Subject: Servo motor for our hire axes

Hello,

We hire out feed and handling axes for machine tools, by the week or the month. They run hard, get knocked in transit, and are refitted by people who have never seen them before. For these axes we need a brushless AC servo motor with holding brake, tachogenerator, encoder and splined coupling. We will take 3,000 a year, at no more than €1,500 each.

It must give 19.5 N m continuously at standstill in a 40 °C workshop, run at up to 3,000 rpm, and give bursts of 75 N m. The shaft has to take 1,500 N sideways, 25 mm in front of the mounting face, for 20,000 hours at full speed. With the power off it must hold 12 N m, our heaviest hanging load. Coolant splashes it and gearbox oil stands against its front, so we ask for IP65.

Our gearboxes take a 140 mm square flange with a 110 j6 pilot, 3.5 mm high, and either four M10 bolts on a 165 mm circle or four M8 screws on a 130 mm circle. Their input shaft has a DIN 5480 spline, 25 x 1.25 x 18, and its tip lies 60 mm in front of the motor's mounting face. Behind that face there is room for 570 mm of length, 140 mm of width and 150 mm above the shaft's axis. The motor may weigh 30 kg.

Our amplifiers have a 300 V DC link and give 35 A continuously and 173 A at peak. They want three commutation signals, 3 V per 1,000 rpm from the tachogenerator, and 5 V incremental position. The brake supply is 24 V. Our cables end in a size 28 MIL-DTL-5015 power plug and two M23 signal plugs.

The maker is a motor winding works with its own machine shop. Tooling must earn its cost back within two years, and there is no labour for fitting parts to each other by hand.

Regards

# The design

**1. What the axes ask of the motor**

The gearbox does the reduction, so the motor drives at 1:1. The amplifier's 173 A could raise about 85 N m, allowing for saturation (an estimate, to be tested). The shaft and its coupling are therefore sized for 85 N m, not 75.

The side load acts 48.5 mm in front of the front bearing's middle, and the bearings stand 274 mm apart. The front one carries 1,500 × 322.5 / 274 = 1,766 N, the rear one 266 N.

**2. 19.5 N m inside 570 mm**

- The rotor carries six poles of samarium cobalt magnets, 3.4 mm thick, of 1.08 T. The stator is 120 mm across and 192 mm long, with a 73 mm bore. The rotor measures 72 mm over its glass band, which leaves 0.5 mm of air.
- At 19.5 N m the pull on the rotor is about 12 kPa (19.5 N m / 36 mm, over 0.043 m²), which a motor without a fan can sustain: 7 to 20 kPa is usual with rare-earth magnets.
- Ferrite magnets would be cheaper. At about 0.4 T they need a stack of 192 × 1.08 / 0.4 = 520 mm, and the motor would reach some 840 mm behind its face.
- The winding has 36 slots and a designed constant of 0.58 N m/A. So 19.5 N m takes 33.6 A of the amplifier's 35 A, and 3,000 rpm takes 0.58 × 314 = 182 V of its 300 V.
- The core is six packs, whose magnets step by 1.67° from pack to pack. The six are spread evenly over one slot pitch of 10°, against cogging.

**3. Heat out, between four mounting bolts**

The copper makes about 170 W at the standstill rating. The housing is a finned aluminium extrusion, 139 mm across its flats, with its corners cut back for the M10 bolts.

A cast-iron housing stands knocks better. This one holds about 1.65 million mm³, which is 4.5 kg in aluminium and 11.9 kg in iron. Iron would take the motor to 32 kg, over the limit. The extrusion also serves the price: fins and corners come from one die, and only ends, bores, holes and openings are cut.

The stack is 0.2 mm larger than its seat. The housing goes on at 180 °C and still grips at up to about 165 °C. A dog-point screw in a notch guides the stack, and a second one stands behind it.

**4. Side load for 20,000 hours**

The front bearing is a 6306, rated about 29 kN. Its life is (29,000 / 1,766)³ million turns, or about 24,000 h at 3,000 rpm. A 6206, at about 20 kN, would last some 8,000 h.

The front bearing is fixed by a steel retainer and a circlip. The rear one, a 6205, slides against a wave spring, because the aluminium housing outgrows the steel shaft by about 0.24 mm over 80 K.

The shaft is stressed most at its 24 mm end: 1,500 N × 25 mm gives 28 MPa. The 85 N m add 31 MPa of shear. Even if the notches of shoulder and circlip groove tripled both, they would combine to √(84² + 3 × 93²) = 182 MPa, under C45's fatigue limit of about 250 MPa.

**5. Holding a hanging load**

A bought spring-applied brake sits behind the rear bearing. A load that can drop needs 1.3 times its own torque, so the brake must still hold 12 × 1.3 = 15.6 N m with a hot, worn lining. Six springs of 165 N press a disc on two faces at a mean radius of 28.5 mm: 990 × 2 × 0.0285 × 0.36 = 20 N m, new and cold. With wear the springs slacken to about 940 N, and heat takes the friction down to about 0.30 (both estimates): 940 × 2 × 0.0285 × 0.30 = 16 N m. Springs of 115 N would hold only 14 N m even when new. The stronger ones cost 5 mm of length for a deeper coil, and 1 A instead of 0.75 A. Between the front bearing and the stator it would put lining dust beside the winding, and changing it would mean drawing the rotor.

**6. Three signals from one shaft end**

One hub carries the tachogenerator's magnet ring and a second ring for three Hall sensors. One pin clocks both rings to the hub, and a set screw on a flat clocks the hub to the shaft. The tachogenerator's carrier turns 5° each way, so the signals are timed on the test bench instead of by fitting parts.

The encoder is bought, with a 50 mm servo flange, and driven through a bellows coupling that takes 0.25 mm sideways and 0.5 mm along. A rigid joint would put the stacked error of three spigots on the encoder's own small bearings.

**7. A coupling without play on the shaft**

Two pairs of cone rings clamp the coupling to a plain 24 mm shaft, drawn tight by four M6 screws at 10 N m. Their grip is estimated at 120 N m. A key would carry 85 N m too, but it needs play to go in, and reversing loads widen that play. The coupling stops on the shaft's end, so a refitter only has to push it home and tighten the screws.

**8. Leads and water**

- A power receptacle standing upright on the housing would end 69.5 + 24 = 93.5 mm above the axis. That leaves 56 mm for the plug and the bend of a thick cable, which is too little. An elbow lays it forwards along the housing.
- The elbow's foot screws would fall into the housing's fin slots. A riser takes them, and has its own screws into the flat between the fins.
- Phase leads of 6 mm² rise through a slot behind the stator and loop round the back of the elbow. The loop gives slack to draw the receptacle out.
- The brake's leads pass through the rear shield in a sleeve. Nine cores run from the first M23 receptacle to the Hall board, four from there to the tachogenerator, and eight from the second receptacle to the encoder. Their plugs are keyed.
- A lip seal faces the gearbox oil. O-rings seal the five spigots, and gaskets the connectors. The O-rings and ring gaskets on and next to the hot housing are FKM. The first signal receptacle's gasket, on the rear shield, is NBR, and its life there is to be tested.

**9. Making 3,000 a year**

- Housing: extruded, then bored for the stator and both spigots in one chucking, so that they share an axis.
- Front flange and rear shield: gravity die castings in A356, because they are thick and carry load; turned at both ends.
- Rear cover, encoder adapter, cap, elbow and tachogenerator carrier: pressure die castings in A380, with thin even walls and draft, machined only at fits, sealing faces, holes and slots.
- Laminations: progressive dies. The stator alone takes 1.15 million sheets a year.
- Shaft, hub, balancing plates and coupling: turned.
- Retainer and rating plate: laser-cut, with no tool to pay for.
- Riser: milled from flat bar. Its two ring gaskets are die-cut.
- Hall board: FR4, etched and soldered.
- Bought: brake, encoder, bellows, bearings, magnets, cone rings, receptacles, the other seals and screws.

**10. Assembly**

1. Bond and line the stator stack, wind, wedge and varnish it. Shrink the housing on.
2. Fit the front bearing and its retainer in the flange.
3. Build the rotor on the shaft between two balancing plates, band it and balance it.
4. Add the rear bearing, the flange, the seal and the coupling. The shaft's tail is backed meanwhile, so no force of seating the coupling passes through a bearing or the encoder.
5. Slide the rotor in. Fit the rear shield with its wave spring, then the brake.
6. Fit the tachogenerator and Hall board, and time them.
7. Fit bellows, cover, adapter, encoder and cap.
8. Fit earth lug, riser, elbow and power receptacle, then the rating plate.

**11. Service**

The encoder comes out after the cap, with a key through a plugged hole to the bellows' screw. Three threaded holes in the flange press the front bearing out.

**12. Check against the brief**

- 19.5 N m at standstill, 40 °C: to be tested. The current is only 4% inside the amplifier's, on a designed constant, and hot magnets lose about 3%. The constant must be measured hot; if it falls short, the coils need more turns.
- 3,000 rpm: met on voltage. Continuous torque there falls to about 16.5 N m (estimate), since iron and friction take part of the heat budget.
- Bursts of 75 N m: to be tested.
- 1,500 N for 20,000 h: met on fatigue, 24,000 h calculated, if the bearing bought is rated 29 kN; the grease's life in the hot motor is to be tested.
- Holding 12 N m: met on an estimate, 16 N m with a hot, worn lining. The 15.6 N m with the margin for a hanging load isn't shown, as 16 N m is too close to it. The brake is specified to hold it, and is to be tested in that state; if it fails, it needs stronger springs and a coil to match. Both torques are less than the motor's own 19.5 N m, so a hanging axis must be sized to the brake.
- IP65, and oil standing at the lip seal: to be tested.
- Knocks in transit: to be tested.
- Gearbox faces: met. The pilot is drawn at 110 mm, inside j6, which starts at 109.991 mm. The spline engages over about 13 mm, behind the chamfer at its mouth.
- Room: met by the motor itself, with 515 mm of length, 140 mm of width and 133 mm above the axis. The first signal plug points upwards; its cable's bend is to be tested in that room.
- 30 kg: met on an estimate of 25 kg with the coupling; to be weighed.
- Amplifier signals: to be tested. Plugs: met on shell size, one 28 and two M23; the buyer must be asked for their pin layouts. Brake supply: met on voltage, 24 V; the brake's 1 A is to be checked against the amplifier's output.
- 3,000 a year: to be tested; the processes are chosen for it.
- €1,500: not costed. The extruded housing, the bought brake and encoder, and castings machined only at fits, sealing faces, holes and slots serve it.
- Tooling back in two years: not costed. Both sums are due before release.
- No hand fitting: met. Balancing and timing remain as bench adjustments.

Three more points stay open. Changing the brake means removing the encoder and tachogenerator, and timing the tachogenerator and Hall board again; we must ask the buyer whether he has a bench for that. The power receptacle's flange stands up to 2.4 mm proud of the elbow, where a knock can reach it; the elbow needs a rim round it. The two M23 receptacles are alike, so swapped plugs could put 15 V on the 5 V encoder; they must be coded differently, to suit the buyer's plugs.

design.py (build123d, millimetres) builds the pieces and their assembly, and ends with product, the parts list, where each made piece names the folder of its shop programs. Its other words: bodies: what moves as one, the first standing still; joins: how the copies of a body hold; joints: a tree, each at 0 in the pose drawn; cables: drawn only; order: each copy with the way it comes from, and how far; show: about six seconds of the product at work; stands: false if it is held, hung or bolted down; mounted: what a wall, door or bench holds; part_of: the larger machine; in_place: wound, tied or threaded where it sits; yearly: how many are made in a year; spec: the ratings, loads, sizes and flows of such a product; drives: what moves each axis; tools: tool points with their payload. Part 1 of 3:

FILE: design.py
"""Brushless AC servo motor, 140 mm flange, 19.5 N m at standstill, up to 3,000 rpm, with holding brake, tachogenerator, encoder and splined coupling.

Pieces on the shaft's axis are built with their Z along it, toward the shaft end, and their Y up.
Outlines of turned work are lists of (radius, z). A name that ends in _X is a place along the motor, from the mounting face.
"""

from functools import cache
from math import acos, cos, degrees, hypot, radians, sin, sqrt, tan

from build123d import *


# ---------------------------------------------------------------- shop standards
LEAD = 0.5  # lead-in chamfer
PLAY, PILOT_PLAY = 0.08, 0.04  # of a large spigot in its seat, and of a small one: H8/f7
PRESS = 0.04  # interference of a press fit
BEARING_FIT = 0.01  # k5
GLUE_PLAY = 0.06  # of a glued round seat
DRAFT = 1.5
GRAVITY_STOCK, DIE_STOCK = 1.5, 0.6  # machining stock on castings
GASKET, GASKET_SET = 1, 0.8  # as cut, and squeezed
SEAL_RING_W, SEAL_RING_T, SEAL_GROOVE_W, SEAL_GROOVE_DEPTH = 3, 2, 4.5, 1.6  # a ring gasket, and its groove between faces that close metal to metal
ORING_DEPTH, ORING_WIDTH = 0.75, 1.35  # of a groove, in cords
PITCH = {2.5: 0.45, 3: 0.5, 4: 0.7, 5: 0.8, 6: 1, 8: 1.25, 16: 1.5}
CORE_DRILL = {2.5: 2.05, 3: 2.5, 4: 3.3, 5: 4.2, 6: 5, 8: 6.8, 16: 14.5}
CLEARANCE = {2.5: 2.9, 3: 3.4, 4: 4.5, 5: 5.5, 6: 6.6}
DRILL_POINT = 140
RUN_OUT = 2  # pitches of drilled hole under a thread

# ---------------------------------------------------------------- front flange
FLANGE, FLANGE_T, FLANGE_CORNER, FLANGE_PARTING = 140, 16, 9, -6
AXIS_HEIGHT = FLANGE / 2
PILOT_D, PILOT_H = 110, 3.5  # IEC 60072 pilot, j6
MOUNT_R, MOUNT_D = 82.5, 11  # IEC 60072 FF165
MOUNT_SEAT_D, MOUNT_SEAT = 22, 1  # spot faces for the M10 bolts' washers, ISO 7089
FACE_MOUNT_R, FACE_MOUNT_DEPTH = 65, 11  # IEC 60072 FT130, M8
RECESS_R, RECESS_X, RECESS_FILLET = 52, -7.5, 4
NOTCH_W, NOTCH_ANGLE = 22, 30  # three seats for chuck jaws in the recess
SEAL_D, SEAL_W, SEAL_X, SEAL_HUB_R = 50, 7, -3.5, 28.5  # DIN 3760 30 x 50 x 7
PRESS_OUT_R, PRESS_OUT_SINK = 33.5, 1.5  # three M4 holes to press the bearing out, closed by sunk set screws
TIE_A, TIE_B, TIE_SINK_D, TIE_SINK, TIE_DEPTH = 35.5, 61, 14, 8, 17  # eight M6 screws at each end of the housing
TIE_BOSS_R = 6
FRONT_BEARING, FRONT_BEARING_X = (30, 72, 19), -14  # 6306, the fixed bearing: 24,000 h under 1,500 N at 3,000 rpm
FRONT_LIP_D, FRONT_HUB_R, FRONT_WEB_X, FRONT_SPIGOT, FRONT_RING_R = 48, 45.5, -14, 7, 53
FRONT_SHOULDER_D, FRONT_RELIEF = 60, 1  # shoulder and retainer bear on the outer ring only
RETAINER_X = FRONT_BEARING_X - FRONT_BEARING[2]
RETAINER_D, RETAINER_T = 95, 4  # its M4 screws clamp over a diameter of steel, and their heads stay 3 off the winding
RETAINER_SCREW_R, RETAINER_SCREW_ANGLE, RETAINER_TAP = 41, 30, 11
HUB_FACE_X = RETAINER_X + 0.15  # the outer ring stands proud, so that the retainer nips it

# ---------------------------------------------------------------- housing
HOUSING_X, HOUSING_L, HOUSING_R = -18, 304, 69.5
FIN_EDGE, FIN_T, FIN_PITCH, FIN_DEPTH, FINS, CORNER_FILLET = 45.5, 2.2, 6, 4, 3, 4
BAND = FIN_EDGE - FINS * FIN_PITCH  # half the flat between the fins
SEAT_D, LAND_D, EXTRUDED_D, SEAT_CORD = 121, 118, 116, 2  # seats of the rear and the front spigot, bored with the stator's
LEAD_SLOT_X, LEAD_SLOT, LEAD_SLOT_R = -294.5, (18, 36), 7  # way for the leads
LEAD_GUARD_T, LEAD_GUARD_H = 0.5, 11
EARTH_X, EARTH_SEAT_D, EARTH_SEAT = -278.5, 12, 0.3  # a bare spot face
DOG_D, DOG_L, LOCK_L, LOCK_DEPTH, LOCK_PLAY = 4, 3, 10, 1.5, 0.3  # two M6 dog points in the underside
GUIDE_BACK, STOP_Y, STOP_DEPTH = 6, 10, 3  # one guides the stack's notch into the hot housing, the other stands behind the stack
PLATE_X, PLATE_Y, PLATE, PLATE_T, PLATE_RIVETS = -68.5, -6, (74, 41), 0.5, 69  # rating plate
RIVET_D, RIVET_L = 2, 4

# ---------------------------------------------------------------- stator and rotor: six poles, 36 slots
STACK_X, STACK_L, STATOR_D, STATOR_BORE = -71, 192, 120, 73
STACK_END = STACK_X - STACK_L
STATOR_FIT = 0.2  # the housing goes on at 180 C, and grips up to 165 C
STATOR_SHEET, ROTOR_SHEET = 0.5, 2
SLOTS, SLOT_MOUTH, SLOT_IN, SLOT_OUT, TOOTH, SLOT_CORNER = 36, 2, 37.7, 52, 2.8, 1.2  # 1.75 T in the teeth, 1.55 T in the yoke
LINER_T, LINER_CUFF, FLAP_GAP, WEDGE_T = 0.25, 2, 0.02, 0.5  # the liner's two flaps overlap under the wedge
COIL_SPAN, COILS = 5, 6  # chain winding: slots spanned, coils a phase
HEAD_INNER, HEAD_OUTER, HEAD_H, HEAD_KNEE, HEAD_NOSE = (39.5, 47), (48, 55.5), 27, 8, 6
SEPARATOR_R = 47.1  # aramid paper between the heads' two layers
PHASE_ANGLES = (90, 50, 130)  # of the first coil of U, V and W: four slots, 120 electrical degrees, apart
LINK_R, LINK_W, LINK_T, LINK_GAP = (47, 52.5, 41.5), 4, 2, 1  # series links of U, V and W, on the rear head
POST, POST_ANGLE, TERMINAL_H = 3, 3.5, 8  # start and finish of each coil; a phase's first and last are its terminals
SLEEVE_T, SLEEVE_ANGLE = 0.4, 8  # each link is sleeved where it passes over the other phases
SWITCH, SWITCH_ANGLES = (3.5, 8, 6), (150, 170, 190)  # on a coil of U, of V and of W
POLES, MAGNET_ROWS, MAGNET_T, MAGNET_ARC, MAGNET_GLUE, MAGNET_GAP = 6, 6, 3.4, 54, 0.1, 0.4
PACK_L = STACK_L / MAGNET_ROWS  # the core is a row of bonded packs, each with one magnet a pole
MAGNET_L = PACK_L - MAGNET_GAP
SKEW = 360 / SLOTS / MAGNET_ROWS  # from pack to pack: one slot pitch in all
CORE_D, CORE_SEAT_D, CORE_HOLE_D, CORE_HOLE_R = 64, 36, 9, 24.5
NIB_W, NIB_H = 3.1, 1  # the magnets lie between nibs
CORE_KEY, CORE_KEY_PLAY, PLATE_FIT = (6, 6, 190), 0.05, 0.09  # the brass plates go on at 200 C, and still grip a hot shaft
MAGNET_BORE = CORE_D + 2 * MAGNET_GLUE
MAGNET_D = MAGNET_BORE + 2 * MAGNET_T
BAND_T, BALANCE_T = 0.5, 6  # the glass band leaves 0.5 of air

# ---------------------------------------------------------------- rear shield
SHIELD_X = HOUSING_X - HOUSING_L
SHIELD_T, SHIELD_R, DRUM_R, DRUM_L = 5, 69, 62, 55
DRUM_LAND_R, DRUM_LAND = 61.5, 4  # a turned band in front of the cover's seam
SPRING_WASHER = (6.1, 9.9, 1.6)  # DIN 7980
DRUM_IN_R, DRUM_SPIGOT_D, DRUM_SPIGOT, COVER_CORD = 56.5, 119, 6, 1.5
SHIELD_WALL, SHIELD_FLOOR = 18, 10  # faces of the bearing wall, from the housing's end
REAR_BEARING, REAR_BEARING_X, REAR_HUB_R, REAR_LIP_D = (25, 52, 15), -290, 31.5, 41  # 6205, floating
WAVE_H, WAVE_FREE, WAVE_T, WAVE_W, WAVES = 2.5, 4.2, 0.5, 4.5, 4  # wave spring
REAR_SEAT = REAR_BEARING_X - REAR_BEARING[2] - WAVE_H - SHIELD_X
REAR_HUB = REAR_BEARING_X + 1 - SHIELD_X
BOSS_CIRCLE_R, BOSS_R, BOSS_DEPTH = 52, 4.5, 13  # eight M4 bosses: four for the cover, four for the carrier
BRAKE_LEAD_R, BRAKE_LEAD_ANGLE, BRAKE_LEAD_D = 51, 67.5, 5
FEEDBACK_X, FEEDBACK_ANGLE, FEEDBACK_PAD_R = -353, 112.5, 63

# ---------------------------------------------------------------- brake: 20 N m, 24 V, 1 A
BRAKE_X = SHIELD_X + SHIELD_FLOOR
BRAKE_D, BRAKE_L, BRAKE_BORE, BRAKE_SCREW_R, BRAKE_SCREW_ANGLE = 96, 43, 38, 42, 30
COUNTER_T, DISC_T, DISC_D, ARMATURE_T, BRAKE_GAP = 4, 6, 74, 5, 0.2
MAGNET_FACE = -(COUNTER_T + DISC_T + ARMATURE_T + BRAKE_GAP)
COIL_R, COIL_DEPTH, SPACER_D = (26, 37), 22, 8
BRAKE_SPRING_D, BRAKE_SPRING_WIRE, BRAKE_POCKET = 7, 1.5, 20  # six springs of 165 N
HUB_X, HUB_L, HUB_D, HUB_TEETH = -313, 17, 36, 16
BRAKE_SOCKET_R, BRAKE_WAYS = 40, 3  # on the magnet's back; the middle way is empty
KEY, KEY_SEAT = (6, 6, 14), 3.5  # DIN 6885 A

# ---------------------------------------------------------------- tachogenerator and Hall board
CARRIER_X = SHIELD_X - DRUM_L - DRUM_SPIGOT
CARRIER_R, CARRIER_T, CARRIER_PILOT, CARRIER_HUB_R, CARRIER_HUB, CARRIER_LIP_D = 57, 3, 3, 35.5, 16, 60
TIMING, CABLE_NOTCH_W, CABLE_NOTCH_R = 5, 12, 43  # the carrier turns so many degrees each way
TACHO_D, TACHO_BORE, TACHO_L, TACHO_Z, TACHO_SHEET = 64, 39, 10, 4, 0.5
TACHO_SLOTS, TACHO_SLOT_D, TACHO_SLOT_R, TACHO_HEAD, TACHO_HEAD_R = 18, 5.5, 23.5, 5, (20.5, 28.5)
TACHO_HUB_X, TACHO_HUB_L, TACHO_COLLAR_D, TACHO_SEAT_D, TACHO_RIM_D = -365, 30, 22, 30, 37
TACHO_RING_D, TACHO_RING_Z, TACHO_RING_L, TACHO_SLEEVE_T = 37.5, -3, 12, 0.25
HALL_RING_Z, HALL_RING_L, SET_SCREW_Z, SHAFT_FLAT = -18, 4, -26.5, 0.5
BOARD_R, BOARD_BORE, BOARD_T, BOARD_SCREW_R, BOARD_SCREW_ANGLE, BOARD_BOSS, BOARD_BOSS_R = 43, 24, 1.6, 38.5, 30, 2, 3.5
BOARD_X = CARRIER_X - CARRIER_T - BOARD_BOSS
HALL_R, HALL_ANGLE, HALL_STEP = 16, -70, 240 / POLES  # sensor U on the board, and 120 electrical degrees to the next
PIN_D, PIN_L, PIN_PLAY, RING_PIN_R, RING_NOTCH, TACHO_NOTCH = 2, 6, 0.1, 16.5, 2, 1.5  # ISO 8752: one pin clocks both magnet rings, one the stack
HEADER_R, HEADER_PITCH, HEADER_DEPTH, HEADER_H, PLUG_OUT = 26, 2, 7.6, 4.8, 2  # JST PH, side entry
HEADER_GRIP = 0.05  # the header's walls spring apart so far on its plug
FEEDBACK_WAYS, TACHO_WAYS, TACHO_HEADER_ANGLE = 9, 4, 210

# ---------------------------------------------------------------- rear cover, encoder adapter and cap
COVER_X = SHIELD_X - DRUM_L
COVER_L, COVER_WALL, COVER_END, COVER_CORNER, COVER_BORE = 34, 3.2, 5.5, 2, 90
COVER_BOSS_R, COVER_BOSS_L, COVER_SINK_D, COVER_SINK, USIT_T = 6, 9.5, 8, 5.5, 1
TAP_BOSS_R, TAP_BOSS_L, COVER_TAP, TAP_LEAD_D = 4, 12, 8.5, 2.9
ADAPTER_X, ADAPTER_TURN = COVER_X - COVER_L, -13
ADAPTER_L, ADAPTER_R, ADAPTER_WALL, ADAPTER_FLANGE_R, ADAPTER_FLANGE_T, ADAPTER_SPIGOT = 48, 44, 3.2, 57, 5, 5.5
RIBS, RIB_ROOT, RIB_TIP, ADAPTER_RIB_R, ADAPTER_RIB_END = 12, 3.4, 2, 52, -42
ADAPTER_SCREW_ANGLE, PLUG_Z, PLUG_PAD_R, PLUG_PAD_W, PLUG_PAD_END = 30, -22.5, 45, 23, -41
PLUG_HEAD_D, PLUG_HEAD_T, PLUG_L, PLUG_SEAL, PLUG_SEAL_SET = 19, 2, 6, 0.5, 0.4  # M16 x 1.5
ENCODER_SEAT, ENCODER_WALL, CAP_SEAT_D = -42, 5, 72
ENCODER_X = ADAPTER_X + ENCODER_SEAT
ENCODER_D, ENCODER_L, ENCODER_PILOT_D, ENCODER_PILOT, ENCODER_RIM, ENCODER_SHAFT_D, ENCODER_SHAFT = 50, 35, 30, 4, 2.5, 6, 20  # 50 mm servo flange
ENCODER_WAYS, ENCODER_SOCKET = 8, (11, -7)  # on the encoder's back
CLAMP_R, CLAMP_D, CLAMP_LIP, CLAMP_HEEL, CLAMP_RELIEF = 28.5, 6.8, 2, 1.2, 0.3
BELLOWS_X, BELLOWS_D, BELLOWS_L, BELLOWS_HUB, BELLOWS_FOLDS, BELLOWS_SCREW_R, BELLOWS_SEAT = -409, 20, 30, 6, 8, 6.8, 2.4
BELLOWS_TURN = ADAPTER_TURN + 8  # its rear screw looks at the plug
CAP_X, CAP_TURN = ADAPTER_X - ADAPTER_L, -20
CAP_L, CAP_R, CAP_WALL, CAP_FLANGE_T, CAP_CORNER, CAP_RIB_END = 56, 32, 3, 6, 2, -53
CAP_SPIGOT, CAP_MOUTH_R, CAP_SCREW_R, CAP_TAP = 5.5, 32.5, 40, 7
CAP_SOCKET_Z, CAP_PAD_R = -42, 31.5
CAP_BOSS_W, CAP_BOSS_DEPTH = 4.6, 8  # inner ribs keep the receptacle's screw holes blind

# ---------------------------------------------------------------- connectors
SIGNAL_FLANGE, SIGNAL_FLANGE_T, SIGNAL_HOLES, SIGNAL_PAD = 25, 2.5, 20, 26  # M23 panel receptacle
SIGNAL_D, SIGNAL_H, SIGNAL_THREAD, SIGNAL_NECK_D, SIGNAL_BORE, SIGNAL_BACK, SIGNAL_PORT_D, SIGNAL_TAP = 23, 19.5, 9, 21, 17, 3, 18, 5.5
POWER_FLANGE, POWER_FLANGE_T, POWER_HOLES, POWER_TAP = 50.8, 3.2, 39.7, 5  # MIL-DTL-5015 shell size 28, 1 3/4-18 UNS
POWER_D, POWER_H, POWER_THREAD, POWER_BORE, POWER_BACK_D, POWER_BACK, POWER_PORT_D = 44.4, 24, 15, 40, 37, 7, 38
POWER_PIN_D, POWER_PINS, PILOT_PIN_D, PILOT_PIN_R, PIN_TIP, PIN_TAIL = 5, (12.5, 14), 1.6, 13.5, 19, 10
ELBOW_X, FOOT, FOOT_T, FOOT_CORNER, FOOT_HOLES = -291, (70, 67), 6, 3, (60, 58)
ELBOW_L, ELBOW_W, ELBOW_H, ELBOW_WALL, ELBOW_CORNER = 54, 47.5, 50, 3.2, 4
ELBOW_FACE_T, ELBOW_ROOM_CORNER, POWER_AXIS = 7, 7, 27
RISER_T = 11.5
RISER_WINDOW, RISER_WINDOW_R, RISER_HOLES, RISER_SINK_D, RISER_SINK, RISER_TAP = 36, 5, (44, 38), 8, 6.5, 8
SEAL_RINGS = {"riser": ((58, 52), 6), "elbow": ((64, 58), 13.5)}  # outline and corner of the gaskets under and on the riser
TOP = AXIS_HEIGHT + HOUSING_R
ELBOW_Z = TOP + RISER_T
LUG_T, LUG_OFFSET, LUG_H, LOCK_WASHER_T = 1, 9, 11, 0.6

# ---------------------------------------------------------------- shaft and coupling
SHAFT_END_D, SHAFT_END_L, STUB_D, STUB_L = 24, 50, 12, 8  # IEC 60072 shaft end, k6, plain
SEAL_TRACK_D, SEAL_LEAD = 29.8, (1.2, 3)  # the bearing passes over the track without touching it; the lip climbs 22 degrees
SHAFT_COLLAR_D, HUB_BORE, TACHO_HUB_BORE, TAIL_D = 40, 20, 14, 8
TAIL_X = BELLOWS_X - BELLOWS_HUB
FRONT_CLIP, HUB_CLIP = (28.6, 1.5, 3.5), (19, 1.2, 2.6)  # DIN 471 for 30 and 20: groove, thickness, width
CLIP_PLAY, CENTRE_D = 0.1, 4  # the shaft is ground between centres
COUPLING_TURN, COUPLING_D, COUPLING_NOSE_D = -8, 50, 49.4
RING_X, RING_T, COUPLING_X, COUPLING_STEP, COUPLING_FACE, COUPLING_L, COLLAR_D, COLLAR_FILLET = 7.5, 9, 19.5, 32, 48, 54.5, 28, 1.5
COUPLING_SCREW_R, VENT_D, VENT_Z, VENT_ANGLE = 19.5, 6, 24.5, 102
SPLINE_MODULE, SPLINE_TEETH, SPLINE_MAJOR, SPLINE_MINOR, SPLINE_L = 1.25, 18, 25, 22.5, 18  # DIN 5480 N 25 x 1.25 x 18
CONE_D, CONE_L, CONE_RING, CONE_PAIRS, CONE_SEAT, RELIEF_D, RELIEF_L = 28, 6.3, 5.3, 2, 17, 26, 4
STOP_LAND_D = 20  # the coupling is pushed on until this land meets the shaft's end
CONE_X = COUPLING_X + CONE_SEAT - CONE_PAIRS * CONE_L


# ================================================================ sketches and features that recur
def polar(r, angle):
    return r * cos(radians(angle)), r * sin(radians(angle))


def bolt_circle(r, count, start=0):
    return [polar(r, start + 360 * k / count) for k in range(count)]


def corners(a, b):
    return [(a / 2, b / 2), (-a / 2, b / 2), (-a / 2, -b / 2), (a / 2, -b / 2)]


def taper(length, angle=DRAFT):
    return length * tan(radians(angle))


TIES = [p for a, b in corners(2 * TIE_A, 2 * TIE_B) for p in ((a, b), (b, a))]


def outline(points, plane=Plane.XY):
    """A polygon; a third number rounds that corner."""
    with BuildSketch() as sketch:
        with BuildLine():
            Polyline([p[:2] for p in points], close=True)
        make_face()
        for x, y, radius in (p for p in points if len(p) == 3):
            fillet(sketch.vertices().sort_by_distance((x, y, 0))[0], radius)
    face = sketch.face()
    return plane * (face if face.normal_at().Z > 0 else -face)


def profile(points):
    """Half the section of a round piece."""
    return outline(points, Plane.XZ)


def ring(bore, outside, z0, z1):
    return profile([(bore / 2, z0), (outside / 2, z0), (outside / 2, z1), (bore / 2, z1)])


def sector(inner, outer, angle, half, z):
    """A four-sided piece of a ring, half so many degrees to each side of angle."""
    return outline([polar(inner, angle - half), polar(outer, angle - half), polar(outer, angle + half), polar(inner, angle + half)], Plane.XY.offset(z))


def stock_on(cut, to_radius):
    """What the lathe takes off a casting: all from the cut out to the free end, and across to to_radius."""
    (first_r, first_z), (_, last_z) = cut[0], cut[-1]
    free = first_z + (5 if first_z > last_z else -5)
    return profile([*cut, (to_radius, last_z), (to_radius, free), (first_r, free)])


def spigot(d, end, shoulder, inside_r, outside_r):
    """The cut along a spigot: its end face, lead-in, diameter and shoulder."""
    lead = LEAD if shoulder > end else -LEAD
    return [(inside_r, end), (d / 2 - LEAD, end), (d / 2, end + lead), (d / 2, shoulder), (outside_r, shoulder)]


def seat(d, mouth, floor, outside_r, lead=LEAD):
    """The cut into a seat: the face round it, lead-in and bore."""
    return [(outside_r, mouth), (d / 2 + lead, mouth), (d / 2, mouth + (lead if floor > mouth else -lead)), (d / 2, floor)]


def o_ring_groove(d, cord, z):
    """Bottom diameter and both flanks of a groove in a spigot for a seat of diameter d."""
    return d - 2 * ORING_DEPTH * cord, z - ORING_WIDTH * cord / 2, z + ORING_WIDTH * cord / 2


def groove(bottom, z0, z1):
    return ring(bottom, bottom + 4, z0, z1)


def drilled(d, depth):
    """A blind hole down from z = 0, with the drill's point."""
    return [(d / 2, -depth), (0, -depth - d / 2 / tan(radians(DRILL_POINT / 2)))]


class DrilledHole(BasePartObject):
    def __init__(self, d, depth):
        super().__init__(Solid.revolve(profile([(0, 2), (d / 2, 2), *drilled(d, depth)]), 360, Axis.Z), mode=Mode.SUBTRACT)


class TappedHole(BasePartObject):
    def __init__(self, size, depth):
        core = CORE_DRILL[size]
        section = profile([(0, 2), (size / 2, 2), (size / 2, -depth), (core / 2, -depth), *drilled(core, depth + RUN_OUT * PITCH[size])])
        super().__init__(Solid.revolve(section, 360, Axis.Z), mode=Mode.SUBTRACT)


def facing_rear(z):
    """Places on a face that looks to the rear; holes there run forward."""
    return lambda points: [Location((x, y, z), (180, 0, 0)) for x, y in points]


def radial(angle, r, z):
    """A plane that looks outward, with its X along the motor's axis."""
    return Plane((*polar(r, angle), z), x_dir=(0, 0, 1), z_dir=(*polar(1, angle), 0))


def pad(angle, r, width, front, rear, wall_r):
    """The two ends of a flat pad that is rooted in a round wall; it grows toward the front for draft."""
    ends = []
    for z, more in ((front, taper(front - rear, 1)), (rear, 0)):
        half, root = width / 2 + more, wall_r + more
        foot = sqrt(root**2 - half**2)
        ends.append(Rot(Z=angle) * outline([(root, 0), (foot, -half), (r + more, -half), (r + more, half), (foot, half)], Plane.XY.offset(z)))
    return ends


def rib(angle, inner, front_r, front, rear_r, rear):
    """The two ends of a sloping rib."""
    return [Rot(Z=angle) * outline([(inner, -w / 2), (r, -w / 2), (r, w / 2), (inner, w / 2)], Plane.XY.offset(z)) for r, w, z in ((front_r, RIB_ROOT, front), (rear_r, RIB_TIP, rear))]


def body_outline(r):
    """A round wall with four flats on it, cut back at the corners for the mounting bolts."""
    with BuildSketch() as sketch:
        Circle(r - 0.2)
        RectangleRounded(2 * r, 2 * FIN_EDGE, 0.8)
        RectangleRounded(2 * FIN_EDGE, 2 * r, 0.8)
        fillet([v for v in sketch.vertices() if hypot(v.X, v.Y) < r], CORNER_FILLET)
    return sketch.sketch


# ================================================================ front flange
FRONT_GROOVE = o_ring_groove(LAND_D, SEAT_CORD, HOUSING_X - FRONT_SPIGOT / 2)
FLANGE_PILOT_CUT = spigot(PILOT_D, PILOT_H, 0, RECESS_R - 2, FLANGE * 0.7)
FLANGE_SEAL_CUT = [*seat(SEAL_D, SEAL_X, SEAL_X - SEAL_W, 0)[1:], (FRONT_LIP_D / 2 - 0.5, SEAL_X - SEAL_W)]
FLANGE_SPIGOT_CUT = spigot(LAND_D - PLAY, HOUSING_X - FRONT_SPIGOT, HOUSING_X, FRONT_RING_R - 2, hypot(TIE_A, TIE_B) + TIE_BOSS_R + 1)
FLANGE_BEARING_CUT = [*seat(FRONT_BEARING[1], HUB_FACE_X, FRONT_BEARING_X, FRONT_HUB_R + 2), (FRONT_SHOULDER_D / 2, FRONT_BEARING_X),
                      (FRONT_SHOULDER_D / 2, FRONT_BEARING_X + FRONT_RELIEF), (FRONT_LIP_D / 2, FRONT_BEARING_X + FRONT_RELIEF), (FRONT_LIP_D / 2, SEAL_X - SEAL_W + 1)]
RETAINER_SCREWS = bolt_circle(RETAINER_SCREW_R, 3, RETAINER_SCREW_ANGLE)
PRESS_OUT_HOLES = bolt_circle(PRESS_OUT_R, 3, 90)


@cache
def front_flange_casting():
    s, lip, hub_end, ring_end = GRAVITY_STOCK, FRONT_LIP_D / 2 - GRAVITY_STOCK, HUB_FACE_X - GRAVITY_STOCK, HOUSING_X - FRONT_SPIGOT - GRAVITY_STOCK
    with BuildPart() as casting:
        with BuildSketch(Plane.XY.offset(FLANGE_PARTING)) as plate:
            RectangleRounded(FLANGE, FLANGE, FLANGE_CORNER)
        extrude(amount=s - FLANGE_PARTING, taper=DRAFT)
        extrude(plate.sketch, -FLANGE_T - FLANGE_PARTING, taper=DRAFT)
        with BuildSketch(Plane.XY.offset(-FLANGE_T)):  # the pad that the housing bears on
            Circle(HOUSING_R - 0.5)
            Rectangle(2 * HOUSING_R, 2 * BAND)
            Rectangle(2 * BAND, 2 * HOUSING_R)
            with Locations(TIES):
                Circle(TIE_BOSS_R)
        extrude(amount=HOUSING_X + FLANGE_T - s, taper=DRAFT)
        Hole(RECESS_R + 4)
        revolve(profile([
            (lip, FLANGE_PARTING), (lip + 0.2, SEAL_X), (SEAL_HUB_R - 0.5, SEAL_X, 1.5), (SEAL_HUB_R + 1, RECESS_X, 2),
            (RECESS_R - 1.5, RECESS_X, RECESS_FILLET), (RECESS_R + 0.2, PILOT_H + s), (PILOT_D / 2 + s, PILOT_H + s), (PILOT_D / 2 + s + 0.2, s, 1.5),
            (LAND_D / 2 + 5, s), (LAND_D / 2 + 5, HOUSING_X - s), (LAND_D / 2 + s + 0.3, HOUSING_X - s, 1.5), (LAND_D / 2 + s, ring_end), (FRONT_RING_R + 0.5, ring_end), (FRONT_RING_R, FRONT_WEB_X, 3),
            (FRONT_HUB_R + 0.6, FRONT_WEB_X, 3), (FRONT_HUB_R, hub_end), (FRONT_BEARING[1] / 2 - s, hub_end),
            (FRONT_BEARING[1] / 2 - s - 0.5, FRONT_BEARING_X - s, 1.5), (lip + 0.4, FRONT_BEARING_X - s)]), Axis.Z)
        with BuildSketch(Plane.XY.offset(RECESS_X)):
            with PolarLocations(RECESS_R - 4, 3, NOTCH_ANGLE):
                Rectangle(16, NOTCH_W)
            Circle(RECESS_R, mode=Mode.INTERSECT)
        extrude(amount=PILOT_H + s + 1 - RECESS_X, taper=-2, mode=Mode.SUBTRACT)
    return casting.part


def make_front_flange():
    with BuildPart() as flange:
        add(front_flange_casting())
        revolve(stock_on(FLANGE_PILOT_CUT, FLANGE), Axis.Z, mode=Mode.SUBTRACT)
        revolve(stock_on(FLANGE_SPIGOT_CUT, FLANGE), Axis.Z, mode=Mode.SUBTRACT)
        revolve(stock_on(FLANGE_SEAL_CUT, 0), Axis.Z, mode=Mode.SUBTRACT)
        revolve(stock_on(FLANGE_BEARING_CUT, 0), Axis.Z, mode=Mode.SUBTRACT)
        revolve(groove(*FRONT_GROOVE), Axis.Z, mode=Mode.SUBTRACT)
        with PolarLocations(MOUNT_R, 4, 45):
            CounterSinkHole(MOUNT_D / 2, MOUNT_D / 2 + LEAD, counter_sink_angle=90)
        with Locations(facing_rear(-FLANGE_T)(bolt_circle(MOUNT_R, 4, 45))):
            Hole(MOUNT_SEAT_D / 2, MOUNT_SEAT)
        with PolarLocations(FACE_MOUNT_R, 4, 45):
            TappedHole(8, FACE_MOUNT_DEPTH)
        with Locations(TIES):
            CounterBoreHole(CLEARANCE[6] / 2, TIE_SINK_D / 2, TIE_SINK)
        with Locations(PRESS_OUT_HOLES):
            Hole(4 / 2, FRONT_RELIEF - FRONT_BEARING_X)
        with Locations(facing_rear(HUB_FACE_X)(RETAINER_SCREWS)):
            TappedHole(4, RETAINER_TAP)
    return flange.part


def make_bearing_retainer():
    with BuildPart() as retainer:
        with BuildSketch():
            Circle(RETAINER_D / 2)
            Circle(FRONT_SHOULDER_D / 2, mode=Mode.SUBTRACT)
            with Locations(RETAINER_SCREWS):
                Circle(CLEARANCE[4] / 2, mode=Mode.SUBTRACT)
        extrude(amount=RETAINER_T)
    return retainer.part


# ================================================================ housing: z = 0 at its front end
STACK_STOP = STACK_X - HOUSING_X
HOUSING_FRONT_CUT = [(LAND_D / 2 + 1, 0), (LAND_D / 2 - 0.5, -1.5)]
HOUSING_REAR_CUT = [*seat(SEAT_D, -HOUSING_L, STACK_STOP - STACK_L - 4, 0, 1)[1:], (STATOR_D / 2, STACK_STOP - STACK_L - 2), (STATOR_D / 2, STACK_STOP), (LAND_D / 2, STACK_STOP), (LAND_D / 2, -LEAD)]
DOGS = [(STACK_END + GUIDE_BACK, 0, STATOR_D / 2 - LOCK_DEPTH), (STACK_END - LOCK_PLAY - DOG_D / 2, STOP_Y, STATOR_D / 2 - STOP_DEPTH)]  # x, y and the tip's depth under the axis
RISER_SCREWS = [(ELBOW_X + a, b) for a, b in corners(*RISER_HOLES)]
RIVETS = [(PLATE_X + side * PLATE_RIVETS / 2, PLATE_Y) for side in (1, -1)]


def housing_section():
    with BuildSketch() as section:
        add(body_outline(HOUSING_R))
        gap = FIN_PITCH - FIN_T
        with PolarLocations(HOUSING_R, 4):
            with Locations([(0, side * (BAND + gap / 2 + k * FIN_PITCH)) for side in (1, -1) for k in range(FINS)]):
                RectangleRounded(2 * FIN_DEPTH, gap, 1.2, mode=Mode.SUBTRACT)
        fillet([v for v in section.vertices() if abs(max(abs(v.X), abs(v.Y)) - HOUSING_R) < 0.01 and min(abs(v.X), abs(v.Y)) < FIN_EDGE - 1], 0.8)
        Circle(EXTRUDED_D / 2, mode=Mode.SUBTRACT)
    return section.sketch


def make_housing():
    top = radial(90, HOUSING_R, -HOUSING_X)
    with BuildPart() as housing:
        extrude(housing_section(), -HOUSING_L)
        revolve(stock_on(HOUSING_FRONT_CUT, 0), Axis.Z, mode=Mode.SUBTRACT)
        revolve(stock_on(HOUSING_REAR_CUT, 0), Axis.Z, mode=Mode.SUBTRACT)
        with Locations(TIES + facing_rear(-HOUSING_L)(TIES)):
            TappedHole(6, TIE_DEPTH)
        with BuildSketch(top):
            with Locations((LEAD_SLOT_X, 0)):
                RectangleRounded(*LEAD_SLOT, LEAD_SLOT_R)
        extrude(amount=-HOUSING_R / 2, mode=Mode.SUBTRACT)
        with Locations(top):
            with Locations(RISER_SCREWS):
                TappedHole(4, RISER_TAP)
            with Locations((EARTH_X, 0)):
                CounterBoreHole(5 / 2, EARTH_SEAT_D / 2, EARTH_SEAT, HOUSING_R / 2)
            with Locations(RIVETS):
                DrilledHole(RIVET_D, RIVET_L + 1)
        with Locations(radial(270, HOUSING_R, -HOUSING_X)), Locations([(x, -y) for x, y, _ in DOGS]):
            Hole(6 / 2, HOUSING_R / 2)
    return housing.part


def make_lead_guard():
    with BuildPart() as guard:
        with BuildSketch():
            RectangleRounded(*LEAD_SLOT, LEAD_SLOT_R)
            offset(amount=-LEAD_GUARD_T, mode=Mode.SUBTRACT)
        extrude(amount=-LEAD_GUARD_H)
    return guard.part


def make_rating_plate():
    with BuildPart() as plate:
        with BuildSketch():
            RectangleRounded(*PLATE, 1)
            with GridLocations(PLATE_RIVETS, 0, 2, 1):
                Circle(RIVET_D / 2 + 0.1, mode=Mode.SUBTRACT)
        extrude(amount=PLATE_T)
    return plate.part


# ================================================================ stator
def slot_half(r):
    """Half a slot's width between parallel teeth."""
    return r * tan(radians(180 / SLOTS)) - TOOTH / 2


def slot_corners(inset=0.0, start=SLOT_IN):
    side = [(start, slot_half(start) - inset), (SLOT_OUT - SLOT_CORNER - inset / 2, slot_half(SLOT_OUT - SLOT_CORNER) - inset), (SLOT_OUT - inset, slot_half(SLOT_OUT) - SLOT_CORNER - inset / 2)]
    return [(r, -w) for r, w in side] + side[::-1]


STATOR_SLOT = [(STATOR_BORE / 2 - 1, -SLOT_MOUTH / 2), (SLOT_IN, -SLOT_MOUTH / 2), *slot_corners(), (SLOT_IN, SLOT_MOUTH / 2), (STATOR_BORE / 2 - 1, SLOT_MOUTH / 2)]
SLOT_TURN = 180 / SLOTS  # a tooth stands at the top
LOCK_NOTCH = [(STATOR_D / 2 + x, y) for x, y in corners(2 * (LOCK_DEPTH + 0.5), DOG_D + 2 * LOCK_PLAY)]
LOCK_ANGLE = 270 - SLOT_TURN
OUTER_FLAP = SLOT_IN + WEDGE_T
INNER_FLAP = OUTER_FLAP + LINER_T + FLAP_GAP
COIL_IN = INNER_FLAP + LINER_T


def make_stator_lamination():
    with BuildPart() as lamination:
        with BuildSketch():
            Circle((STATOR_D + STATOR_FIT) / 2)
            Circle(STATOR_BORE / 2, mode=Mode.SUBTRACT)
            with PolarLocations(0, SLOTS):
                add(outline(STATOR_SLOT), mode=Mode.SUBTRACT)
            with PolarLocations(0, 1, LOCK_ANGLE):
                add(outline(LOCK_NOTCH), mode=Mode.SUBTRACT)
        extrude(amount=STATOR_SHEET)
    return lamination.part


def make_slot_liner():
    """Folded shut over the coil: 3.5 mm of creepage to the iron."""
    tip = slot_half(OUTER_FLAP) - LINER_T - FLAP_GAP
    outside = slot_corners(0, OUTER_FLAP)[:3] + slot_corners(0, INNER_FLAP)[3:]
    inside = slot_corners(LINER_T, OUTER_FLAP + LINER_T)[:3] + slot_corners(LINER_T, COIL_IN)[3:]
    with BuildPart() as liner:
        extrude(outline([(OUTER_FLAP, tip), *outside, (INNER_FLAP, -tip), (COIL_IN, -tip), *inside[::-1], (OUTER_FLAP + LINER_T, tip)]), STACK_L / 2 + LINER_CUFF, both=True)
    return liner.part


def make_slot_wedge():
    with BuildPart() as wedge:
        with Locations((SLOT_IN, 0, 0)):
            Box(WEDGE_T, 2 * slot_half(SLOT_IN), STACK_L + 2 * LINER_CUFF, align=(Align.MIN, Align.CENTER, Align.CENTER))
    return wedge.part


@cache
def coil():
    """One coil of the chain winding, about the stack's middle: one side leaves by the inner layer of each head, the other by the outer."""
    reach, end = COIL_SPAN * 180 / SLOTS, STACK_L / 2
    root, knee, top = end + LINER_CUFF + 1, end + HEAD_KNEE, end + HEAD_H
    with BuildPart() as part:
        for side, (inner, outer) in ((-1, HEAD_INNER), (1, HEAD_OUTER)):
            extrude(Rot(Z=side * reach) * outline(slot_corners(LINER_T, COIL_IN)), root, both=True)
            for way in (1, -1):
                loft([sector(COIL_IN + 0.3, SLOT_OUT + 0.2, side * reach, 3.8, way * root), sector(inner, outer, side * reach, 4, way * knee),
                      sector(inner, outer, side * reach / 2, 7, way * (knee + top - 1) / 2), sector(inner, outer, 0, 5, way * (top - 1))], ruled=True)
        for way in (1, -1):
            extrude(sector(HEAD_INNER[0] - 0.3, HEAD_OUTER[1] + 0.3, 0, 6, way * top), -way * HEAD_NOSE)
    return part.part


NOSE_R = polar(HEAD_OUTER[1] + 0.3, 6)[0]


def link_section(phase, more=0.0):
    """Through a series link, or so much outside it."""
    r, front = LINK_R[phase], -STACK_L / 2 - HEAD_H - LINK_GAP
    return ring(2 * (r - more) - LINK_W, 2 * (r + more) + LINK_W, front + more, front - LINK_T - more)


def make_phase_winding(phase):
    """Six coils in series, wound left and right in turn: five links lead from one coil's finish to the next one's start."""
    r, end, pitch = LINK_R[phase], -STACK_L / 2 - HEAD_H, 360 / COILS
    posts = [polar(r, k * pitch + side * POST_ANGLE) for k in range(COILS) for side in (-1, 1)]
    with BuildPart() as winding:
        with PolarLocations(0, COILS):
            add(coil())
        for places, height in ((posts[1:-1], LINK_GAP + LINK_T / 2), ((posts[0], posts[-1]), TERMINAL_H)):
            with BuildSketch(Plane.XY.offset(end)):
                with Locations(places):
                    Circle(POST / 2)
            extrude(amount=-height)
        for k in range(COILS - 1):
            revolve(Rot(Z=k * pitch + POST_ANGLE / 3) * link_section(phase), Axis.Z, pitch - 2 * POST_ANGLE / 3)
    return winding.part


def make_link_sleeve(phase):
    with BuildPart() as sleeve:
        for more, mode in ((SLEEVE_T, Mode.ADD), (0, Mode.SUBTRACT)):
            revolve(Rot(Z=SLEEVE_ANGLE) * link_section(phase, more), Axis.Z, 360 / COILS - 2 * SLEEVE_ANGLE, mode=mode)
    return sleeve.part


def make_thermal_switch():
    with BuildPart() as switch:
        Box(*SWITCH, align=(Align.MIN, Align.CENTER, Align.CENTER))
        fillet(switch.edges().group_by(Axis.X)[-1], 1.5)
    return switch.part


# ================================================================ rotor: the shaft's z is x
CORE_END = STACK_END - BALANCE_T
SHAFT_STEPS = [  # diameter, and where it ends, from the front
    (STUB_D, SHAFT_END_L), (SHAFT_END_D, 0), (SEAL_TRACK_D, FRONT_BEARING_X + 1, *SEAL_LEAD), (FRONT_BEARING[0] + BEARING_FIT, RETAINER_X),
    (SHAFT_COLLAR_D, STACK_X + BALANCE_T), (CORE_SEAT_D, CORE_END - 2), (32, REAR_BEARING_X), (REAR_BEARING[0] + BEARING_FIT, HUB_X),
    (HUB_BORE - 0.01, HUB_X - HUB_L - 4), (18, TACHO_HUB_X), (TACHO_HUB_BORE - 0.02, TACHO_HUB_X - TACHO_HUB_L - 2), (12, BELLOWS_X + 1), (TAIL_D, TAIL_X)]
SHAFT_GROOVES = [(FRONT_CLIP[0], FRONT_BEARING_X, FRONT_BEARING_X + FRONT_CLIP[1] + CLIP_PLAY), (HUB_CLIP[0], HUB_X - HUB_L - HUB_CLIP[1] - CLIP_PLAY, HUB_X - HUB_L)]
KEY_X, FLAT_X, FLAT_L = HUB_X - HUB_L / 2, TACHO_HUB_X + SET_SCREW_Z, 8
STACK_MIDDLE = STACK_X - STACK_L / 2
KEYWAY_FLOOR, KEYWAY_L = CORE_SEAT_D / 2 - KEY_SEAT, CORE_KEY[2] + CORE_KEY[0] + 1
PACK_TURNS = [(k - (MAGNET_ROWS - 1) / 2) * SKEW - k * 360 / POLES for k in range(MAGNET_ROWS)]  # each pack sits on the key by another notch, which sets the skew
KEY_NOTCH = [(KEYWAY_FLOOR + CORE_KEY[1] / 2 + x, y) for x, y in corners(CORE_KEY[1] + 0.6, CORE_KEY[0] + CORE_KEY_PLAY)]


def stepped(steps, start):
    """The outline of a stepped shaft, each outer corner with its lead-in; a step may name a longer one for its front."""
    points = []
    for k, (d, end, *long_lead) in enumerate(steps):
        before, after = steps[k - 1][0] if k else 0, steps[k + 1][0] if k + 1 < len(steps) else 0
        rise, run = long_lead or (LEAD, LEAD)
        points += [(d / 2 - rise, start), (d / 2, start - run)] if d - before > 2 * LEAD else [(d / 2, start)]
        points += [(d / 2, end + LEAD), (d / 2 - LEAD, end)] if d - after > 2 * LEAD else [(d / 2, end)]
        start = end
    return points


def make_shaft():
    with BuildPart() as shaft:
        nose, cone = SHAFT_END_L + STUB_L, CENTRE_D / 2 / tan(radians(30))
        revolve(profile([(0, nose - cone), (CENTRE_D / 2, nose), *stepped(SHAFT_STEPS, nose), (CENTRE_D / 2, TAIL_X), (0, TAIL_X + cone)]), Axis.Z)
        for clip in SHAFT_GROOVES:
            revolve(groove(*clip), Axis.Z, mode=Mode.SUBTRACT)
        with BuildSketch(radial(90, HUB_BORE / 2 - KEY_SEAT, KEY_X)):
            SlotOverall(KEY[2], KEY[0])
        extrude(amount=KEY[1], mode=Mode.SUBTRACT)
        with BuildSketch(radial(90, KEYWAY_FLOOR, STACK_MIDDLE)):
            SlotOverall(KEYWAY_L, CORE_KEY[0])
        extrude(amount=CORE_KEY[1], mode=Mode.SUBTRACT)
        with BuildSketch(radial(90, TACHO_HUB_BORE / 2 - SHAFT_FLAT, FLAT_X)):
            Rectangle(FLAT_L, TACHO_HUB_BORE)
        extrude(amount=1, mode=Mode.SUBTRACT)
    return shaft.part


def make_rotor_lamination():
    with BuildPart() as lamination:
        with BuildSketch():
            Circle(CORE_D / 2)
            with PolarLocations(CORE_D / 2, POLES, 180 / POLES):
                Rectangle(2 * NIB_H, NIB_W)
            Circle((CORE_SEAT_D + GLUE_PLAY) / 2, mode=Mode.SUBTRACT)
            with Locations([Rot(Z=90 - turn) for turn in PACK_TURNS]):
                add(outline(KEY_NOTCH), mode=Mode.SUBTRACT)
            with PolarLocations(CORE_HOLE_R, POLES):  # under the middle of each pole, where the flux is least
                Circle(CORE_HOLE_D / 2, mode=Mode.SUBTRACT)
        extrude(amount=ROTOR_SHEET)
    return lamination.part


def make_core_key():
    with BuildPart() as key:
        Box(CORE_KEY[2], *CORE_KEY[:2], align=(Align.CENTER, Align.CENTER, Align.MIN))
        chamfer(key.edges().group_by(Axis.Z)[-1], LEAD)
    return key.part


def make_balancing_plate():
    with BuildPart() as plate:
        revolve(ring(CORE_SEAT_D - PLATE_FIT, MAGNET_D, 0, BALANCE_T), Axis.Z)
        chamfer(plate.edges().filter_by(GeomType.CIRCLE), LEAD)
    return plate.part


def make_magnet():
    with BuildPart() as magnet:
        revolve(Rot(Z=-MAGNET_ARC / 2) * ring(MAGNET_BORE, MAGNET_D, 0, MAGNET_L), Axis.Z, MAGNET_ARC)
    return magnet.part


def make_sleeve(bore, outside, length):
    with BuildPart() as sleeve:
        revolve(ring(bore, outside, 0, length), Axis.Z)
    return sleeve.part


# ================================================================ rear shield: z = 0 on the housing's end
DRUM_END = -DRUM_L - DRUM_SPIGOT
SHIELD_GROOVE = o_ring_groove(SEAT_D, SEAT_CORD, FRONT_SPIGOT / 2 + 1)
DRUM_GROOVE = o_ring_groove(DRUM_SPIGOT_D, COVER_CORD, -DRUM_L - DRUM_SPIGOT / 2)
SHIELD_SPIGOT_CUT = spigot(SEAT_D - PLAY, SHIELD_WALL, 0, 0, hypot(HOUSING_R, FIN_EDGE) + 1)[1:]
SHIELD_BEARING_CUT = [*seat(REAR_BEARING[1] + 0.02, REAR_HUB, REAR_SEAT, REAR_HUB_R + 2), (REAR_LIP_D / 2, REAR_SEAT), (REAR_LIP_D / 2, SHIELD_FLOOR - 2)]
DRUM_SPIGOT_CUT = [*spigot(DRUM_SPIGOT_D - PLAY, DRUM_END, -DRUM_L, BRAKE_D / 2 - 2, DRUM_LAND_R), (DRUM_LAND_R, DRUM_LAND - DRUM_L), (DRUM_R + 2, DRUM_LAND - DRUM_L)]
SHIELD_BRAKE_CUT = [*seat(BRAKE_D + 0.1, DRUM_END, SHIELD_FLOOR, 0)[1:], (REAR_LIP_D / 2 - 0.5, SHIELD_FLOOR)]
SIGNAL_SCREWS = corners(SIGNAL_HOLES, SIGNAL_HOLES)

FEEDBACK_PAD = radial(FEEDBACK_ANGLE, FEEDBACK_PAD_R, FEEDBACK_X - SHIELD_X)


@cache
def rear_shield_casting():
    s, lip, end, floor = GRAVITY_STOCK, REAR_LIP_D / 2 - GRAVITY_STOCK, DRUM_END - GRAVITY_STOCK, SHIELD_FLOOR - GRAVITY_STOCK
    with BuildPart() as casting:
        extrude(Pos(Z=s) * body_outline(SHIELD_R), -SHIELD_T - s, taper=DRAFT)
        Hole(DRUM_IN_R + 3)
        revolve(profile([
            (lip, floor), (lip + 0.3, REAR_SEAT + s), (REAR_BEARING[1] / 2 - s - 0.6, REAR_SEAT + s, 1.5), (REAR_BEARING[1] / 2 - s, REAR_HUB + s),
            (REAR_HUB_R, REAR_HUB + s), (REAR_HUB_R + 0.7, SHIELD_WALL, 3), (SEAT_D / 2 + s - 0.5, SHIELD_WALL), (SEAT_D / 2 + s, s, 1.5),
            (DRUM_R + 4, s), (DRUM_R + 4, -SHIELD_T), (DRUM_R + taper(DRUM_L - SHIELD_T), -SHIELD_T, 1.5), (DRUM_R - taper(DRUM_SPIGOT + s), end),
            (DRUM_IN_R, end), (DRUM_IN_R - taper(floor - end), floor, 2)]), Axis.Z)
        with BuildSketch(Plane.XY.offset(end)):
            with PolarLocations(BOSS_CIRCLE_R + 1.5, 8):
                SlotCenterToCenter(3, 2 * BOSS_R)
        extrude(amount=SHIELD_FLOOR - end, taper=-DRAFT)
        loft(pad(FEEDBACK_ANGLE, FEEDBACK_PAD_R + 1, SIGNAL_PAD, -SHIELD_T, FEEDBACK_X - SHIELD_X - SIGNAL_PAD / 2, DRUM_R - 2), ruled=True)
    return casting.part


def make_rear_shield():
    with BuildPart() as shield:
        add(rear_shield_casting())
        revolve(stock_on(SHIELD_SPIGOT_CUT, FLANGE), Axis.Z, mode=Mode.SUBTRACT)
        revolve(stock_on(DRUM_SPIGOT_CUT, FLANGE), Axis.Z, mode=Mode.SUBTRACT)
        revolve(stock_on(SHIELD_BEARING_CUT, 0), Axis.Z, mode=Mode.SUBTRACT)
        revolve(stock_on(SHIELD_BRAKE_CUT, 0), Axis.Z, mode=Mode.SUBTRACT)
        revolve(groove(*SHIELD_GROOVE), Axis.Z, mode=Mode.SUBTRACT)
        revolve(groove(*DRUM_GROOVE), Axis.Z, mode=Mode.SUBTRACT)
        with Locations(TIES):
            Hole(CLEARANCE[6] / 2, 2 * SHIELD_T)
        with Locations((0, 0, SHIELD_WALL)):
            with PolarLocations(BRAKE_SCREW_R, 3, BRAKE_SCREW_ANGLE):
                Hole(5 / 2, SHIELD_WALL - SHIELD_FLOOR + 1)
            with Locations(polar(BRAKE_LEAD_R, BRAKE_LEAD_ANGLE)):
                DrilledHole(BRAKE_LEAD_D, SHIELD_WALL - SHIELD_FLOOR + 4)
        with Locations(facing_rear(DRUM_END)(bolt_circle(BOSS_CIRCLE_R, 8))):
            TappedHole(4, BOSS_DEPTH)
        with BuildSketch(FEEDBACK_PAD):
            Rectangle(SIGNAL_PAD, 2 * SIGNAL_PAD)
        extrude(amount=3, mode=Mode.SUBTRACT)
        with Locations(FEEDBACK_PAD):
            Hole(SIGNAL_PORT_D / 2, FEEDBACK_PAD_R - DRUM_IN_R + 3)
            with Locations(SIGNAL_SCREWS):
                TappedHole(2.5, SIGNAL_TAP)
    return shield.part


# ================================================================ brake: z = 0 on the shield's wall
def brake_screws():
    return PolarLocations(BRAKE_SCREW_R, 3, BRAKE_SCREW_ANGLE)


def hub_spline(play):
    tips = [(HUB_D / 2 - 2, -8), (HUB_D / 2, -3), (HUB_D / 2, 3), (HUB_D / 2 - 2, 8)]
    return outline([polar(r + play, 360 * k / HUB_TEETH + a) for k in range(HUB_TEETH) for r, a in tips])


def make_brake_plate(thickness, holes):
    with BuildPart() as plate:
        revolve(ring(BRAKE_BORE + 2, BRAKE_D, 0, -thickness), Axis.Z)
        with brake_screws():
            Hole(holes / 2)
    return plate.part


BRAKE_SPRINGS = [polar(BRAKE_SCREW_R, BRAKE_SCREW_ANGLE + 30 + 60 * k) for k in range(6)]


def make_brake_magnet():
    with BuildPart() as magnet:
        revolve(ring(BRAKE_BORE, BRAKE_D, MAGNET_FACE, -BRAKE_L), Axis.Z)
        revolve(ring(2 * COIL_R[0], 2 * COIL_R[1], MAGNET_FACE, MAGNET_FACE - COIL_DEPTH), Axis.Z, mode=Mode.SUBTRACT)
        with brake_screws():
            Hole(CLEARANCE[5] / 2, BRAKE_L + 1)
        with Locations([(x, y, MAGNET_FACE) for x, y in BRAKE_SPRINGS]):
            Hole(BRAKE_SPRING_D / 2 + 0.2, BRAKE_POCKET)
    return magnet.part


def make_brake_disc():
    with BuildPart() as disc:
        revolve(ring(HUB_BORE, DISC_D, 0, -DISC_T), Axis.Z)
        extrude(hub_spline(0.03), -DISC_T, mode=Mode.SUBTRACT)
    return disc.part


def make_brake_hub():
    with BuildPart() as hub:
        extrude(hub_spline(0), -HUB_L)
        Hole(HUB_BORE / 2)
        with BuildSketch():
            Rectangle(KEY[0], HUB_BORE / 2 - KEY_SEAT + KEY[1] + 0.3, align=(Align.CENTER, Align.MIN))
        extrude(amount=-HUB_L, mode=Mode.SUBTRACT)
    return hub.part


def make_key():
    with BuildPart() as key:
        with BuildSketch():
            SlotOverall(KEY[2], KEY[0])
        extrude(amount=KEY[1])
    return key.part


# ================================================================ tachogenerator: the carrier's z = 0 on the drum's end, its cable notch up
CARRIER_TURN = FEEDBACK_ANGLE - 90
TACHO_STOP = TACHO_Z + TACHO_L
CARRIER_PILOT_CUT = spigot(BRAKE_D, CARRIER_PILOT, 0, 0, CARRIER_R + 1)[1:]
CARRIER_SEAT_CUT = [*seat(TACHO_D + GLUE_PLAY, -CARRIER_T, TACHO_STOP, 0)[1:], (CARRIER_LIP_D / 2 - 0.5, TACHO_STOP)]
BOARD_SCREWS = bolt_circle(BOARD_SCREW_R, 3, BOARD_SCREW_ANGLE)
TIMING_SLOTS = [45 * k - CARRIER_TURN for k in range(8)]
STACK_PIN = radial(90, TACHO_D / 2 - TACHO_NOTCH + 2 * PIN_PLAY, TACHO_Z + TACHO_L / 2)
TACHO_KEY_NOTCH = [(TACHO_D / 2 + x, y) for x, y in corners(2 * TACHO_NOTCH, PIN_D + PIN_PLAY)]
# The rotor has a north pole at 0, and both rings have one on their pin: sensor U switches 30 electrical degrees after a pole passes coil U.
RING_PIN_ANGLE = (180 - HALL_ANGLE + CARRIER_TURN) - PHASE_ANGLES[0] - (30 + 90) / (POLES / 2)
RING_PIN = polar(RING_PIN_R, RING_PIN_ANGLE)


@cache
def tacho_carrier_casting():
    s = DIE_STOCK
    with BuildPart() as casting:
        revolve(profile([
            (TACHO_D / 2 - s, -CARRIER_T), (CARRIER_R - 0.2, -CARRIER_T), (CARRIER_R, s), (BRAKE_D / 2 + s + 0.1, s, 0.8), (BRAKE_D / 2 + s, CARRIER_PILOT),
            (BRAKE_D / 2 - 2.5, CARRIER_PILOT), (BRAKE_D / 2 - 2.8, 0, 1), (CARRIER_HUB_R + 0.4, 0, 1), (CARRIER_HUB_R, CARRIER_HUB), (CARRIER_LIP_D / 2, CARRIER_HUB),
            (CARRIER_LIP_D / 2 + 0.1, TACHO_STOP - s), (TACHO_D / 2 - s - 0.6, TACHO_STOP - s)]), Axis.Z)
        with BuildSketch(Plane.XY.offset(-CARRIER_T)):
            with Locations(BOARD_SCREWS):
                Circle(BOARD_BOSS_R)
        extrude(amount=-BOARD_BOSS, taper=3)
    return casting.part


def make_tacho_carrier():
    with BuildPart() as carrier:
        add(tacho_carrier_casting())
        revolve(stock_on(CARRIER_PILOT_CUT, DRUM_R), Axis.Z, mode=Mode.SUBTRACT)
        revolve(stock_on(CARRIER_SEAT_CUT, 0), Axis.Z, mode=Mode.SUBTRACT)
        with BuildSketch():
            for angle in TIMING_SLOTS:
                SlotArc(Edge.make_circle(BOSS_CIRCLE_R, start_angle=angle - TIMING, end_angle=angle + TIMING), CLEARANCE[4])
            with Locations((0, CABLE_NOTCH_R + CARRIER_R / 2)):
                SlotOverall(CARRIER_R, CABLE_NOTCH_W, rotation=90)
        extrude(amount=CARRIER_T + 1, both=True, mode=Mode.SUBTRACT)
        with Locations(BOARD_SCREWS):
            Hole(3 / 2, CARRIER_T + BOARD_BOSS + 1)
        with Locations(STACK_PIN):
            Hole(PIN_D / 2, PIN_L)
    return carrier.part


def make_tacho_lamination():
    with BuildPart() as lamination:
        with BuildSketch():
            Circle(TACHO_D / 2)
            Circle(TACHO_BORE / 2, mode=Mode.SUBTRACT)
            with PolarLocations(TACHO_SLOT_R, TACHO_SLOTS):
                Circle(TACHO_SLOT_D / 2, mode=Mode.SUBTRACT)
                Rectangle(TACHO_SLOT_D, SLOT_MOUTH, align=(Align.MAX, Align.CENTER), mode=Mode.SUBTRACT)
            with PolarLocations(0, 1, 90):
                add(outline(TACHO_KEY_NOTCH), mode=Mode.SUBTRACT)
        extrude(amount=TACHO_SHEET)
    return lamination.part


def make_tacho_winding():
    """Three phases of fine wire, their heads laced into two rings."""
    inner, outer = TACHO_HEAD_R
    with BuildPart() as winding:
        for low in (-TACHO_HEAD, TACHO_L):
            revolve(profile([(inner, low), (outer, low), (outer, low + TACHO_HEAD), (inner, low + TACHO_HEAD)]), Axis.Z)
        fillet(winding.edges().group_by(Axis.Z)[0] + winding.edges().group_by(Axis.Z)[-1], 2)
        with BuildSketch():
            with PolarLocations(TACHO_SLOT_R, TACHO_SLOTS):
                RegularPolygon(TACHO_SLOT_D / 2 - 0.1, 8)
        extrude(amount=TACHO_L)
    return winding.part


RIM_Z = TACHO_RING_Z - TACHO_RING_L
TACHO_HUB_STEPS = [(TACHO_SEAT_D - GLUE_PLAY, RIM_Z), (TACHO_RIM_D, HALL_RING_Z), (TACHO_COLLAR_D - GLUE_PLAY, -TACHO_HUB_L)]


def make_tacho_hub():
    r = TACHO_HUB_BORE / 2
    with BuildPart() as hub:
        revolve(profile([(r, -LEAD), (r + LEAD, 0), *stepped(TACHO_HUB_STEPS, 0), (r + LEAD, -TACHO_HUB_L), (r, LEAD - TACHO_HUB_L)]), Axis.Z)
        with Locations(radial(90, TACHO_COLLAR_D / 2, SET_SCREW_Z)):
            Hole(4 / 2, TACHO_COLLAR_D / 2)
        with Locations(RING_PIN):
            Hole(PIN_D / 2)
    return hub.part


def make_magnet_ring(bore, length):
    """From its seat on the hub's rim at z = 0, where a notch under a north pole takes the pin."""
    with BuildPart() as magnet:
        revolve(ring(bore, TACHO_RING_D, 0, length), Axis.Z)
        Box(TACHO_RING_D, PIN_D + PIN_PLAY, 2 * RING_NOTCH, align=(Align.MIN, Align.CENTER, Align.CENTER), mode=Mode.SUBTRACT)
    return magnet.part
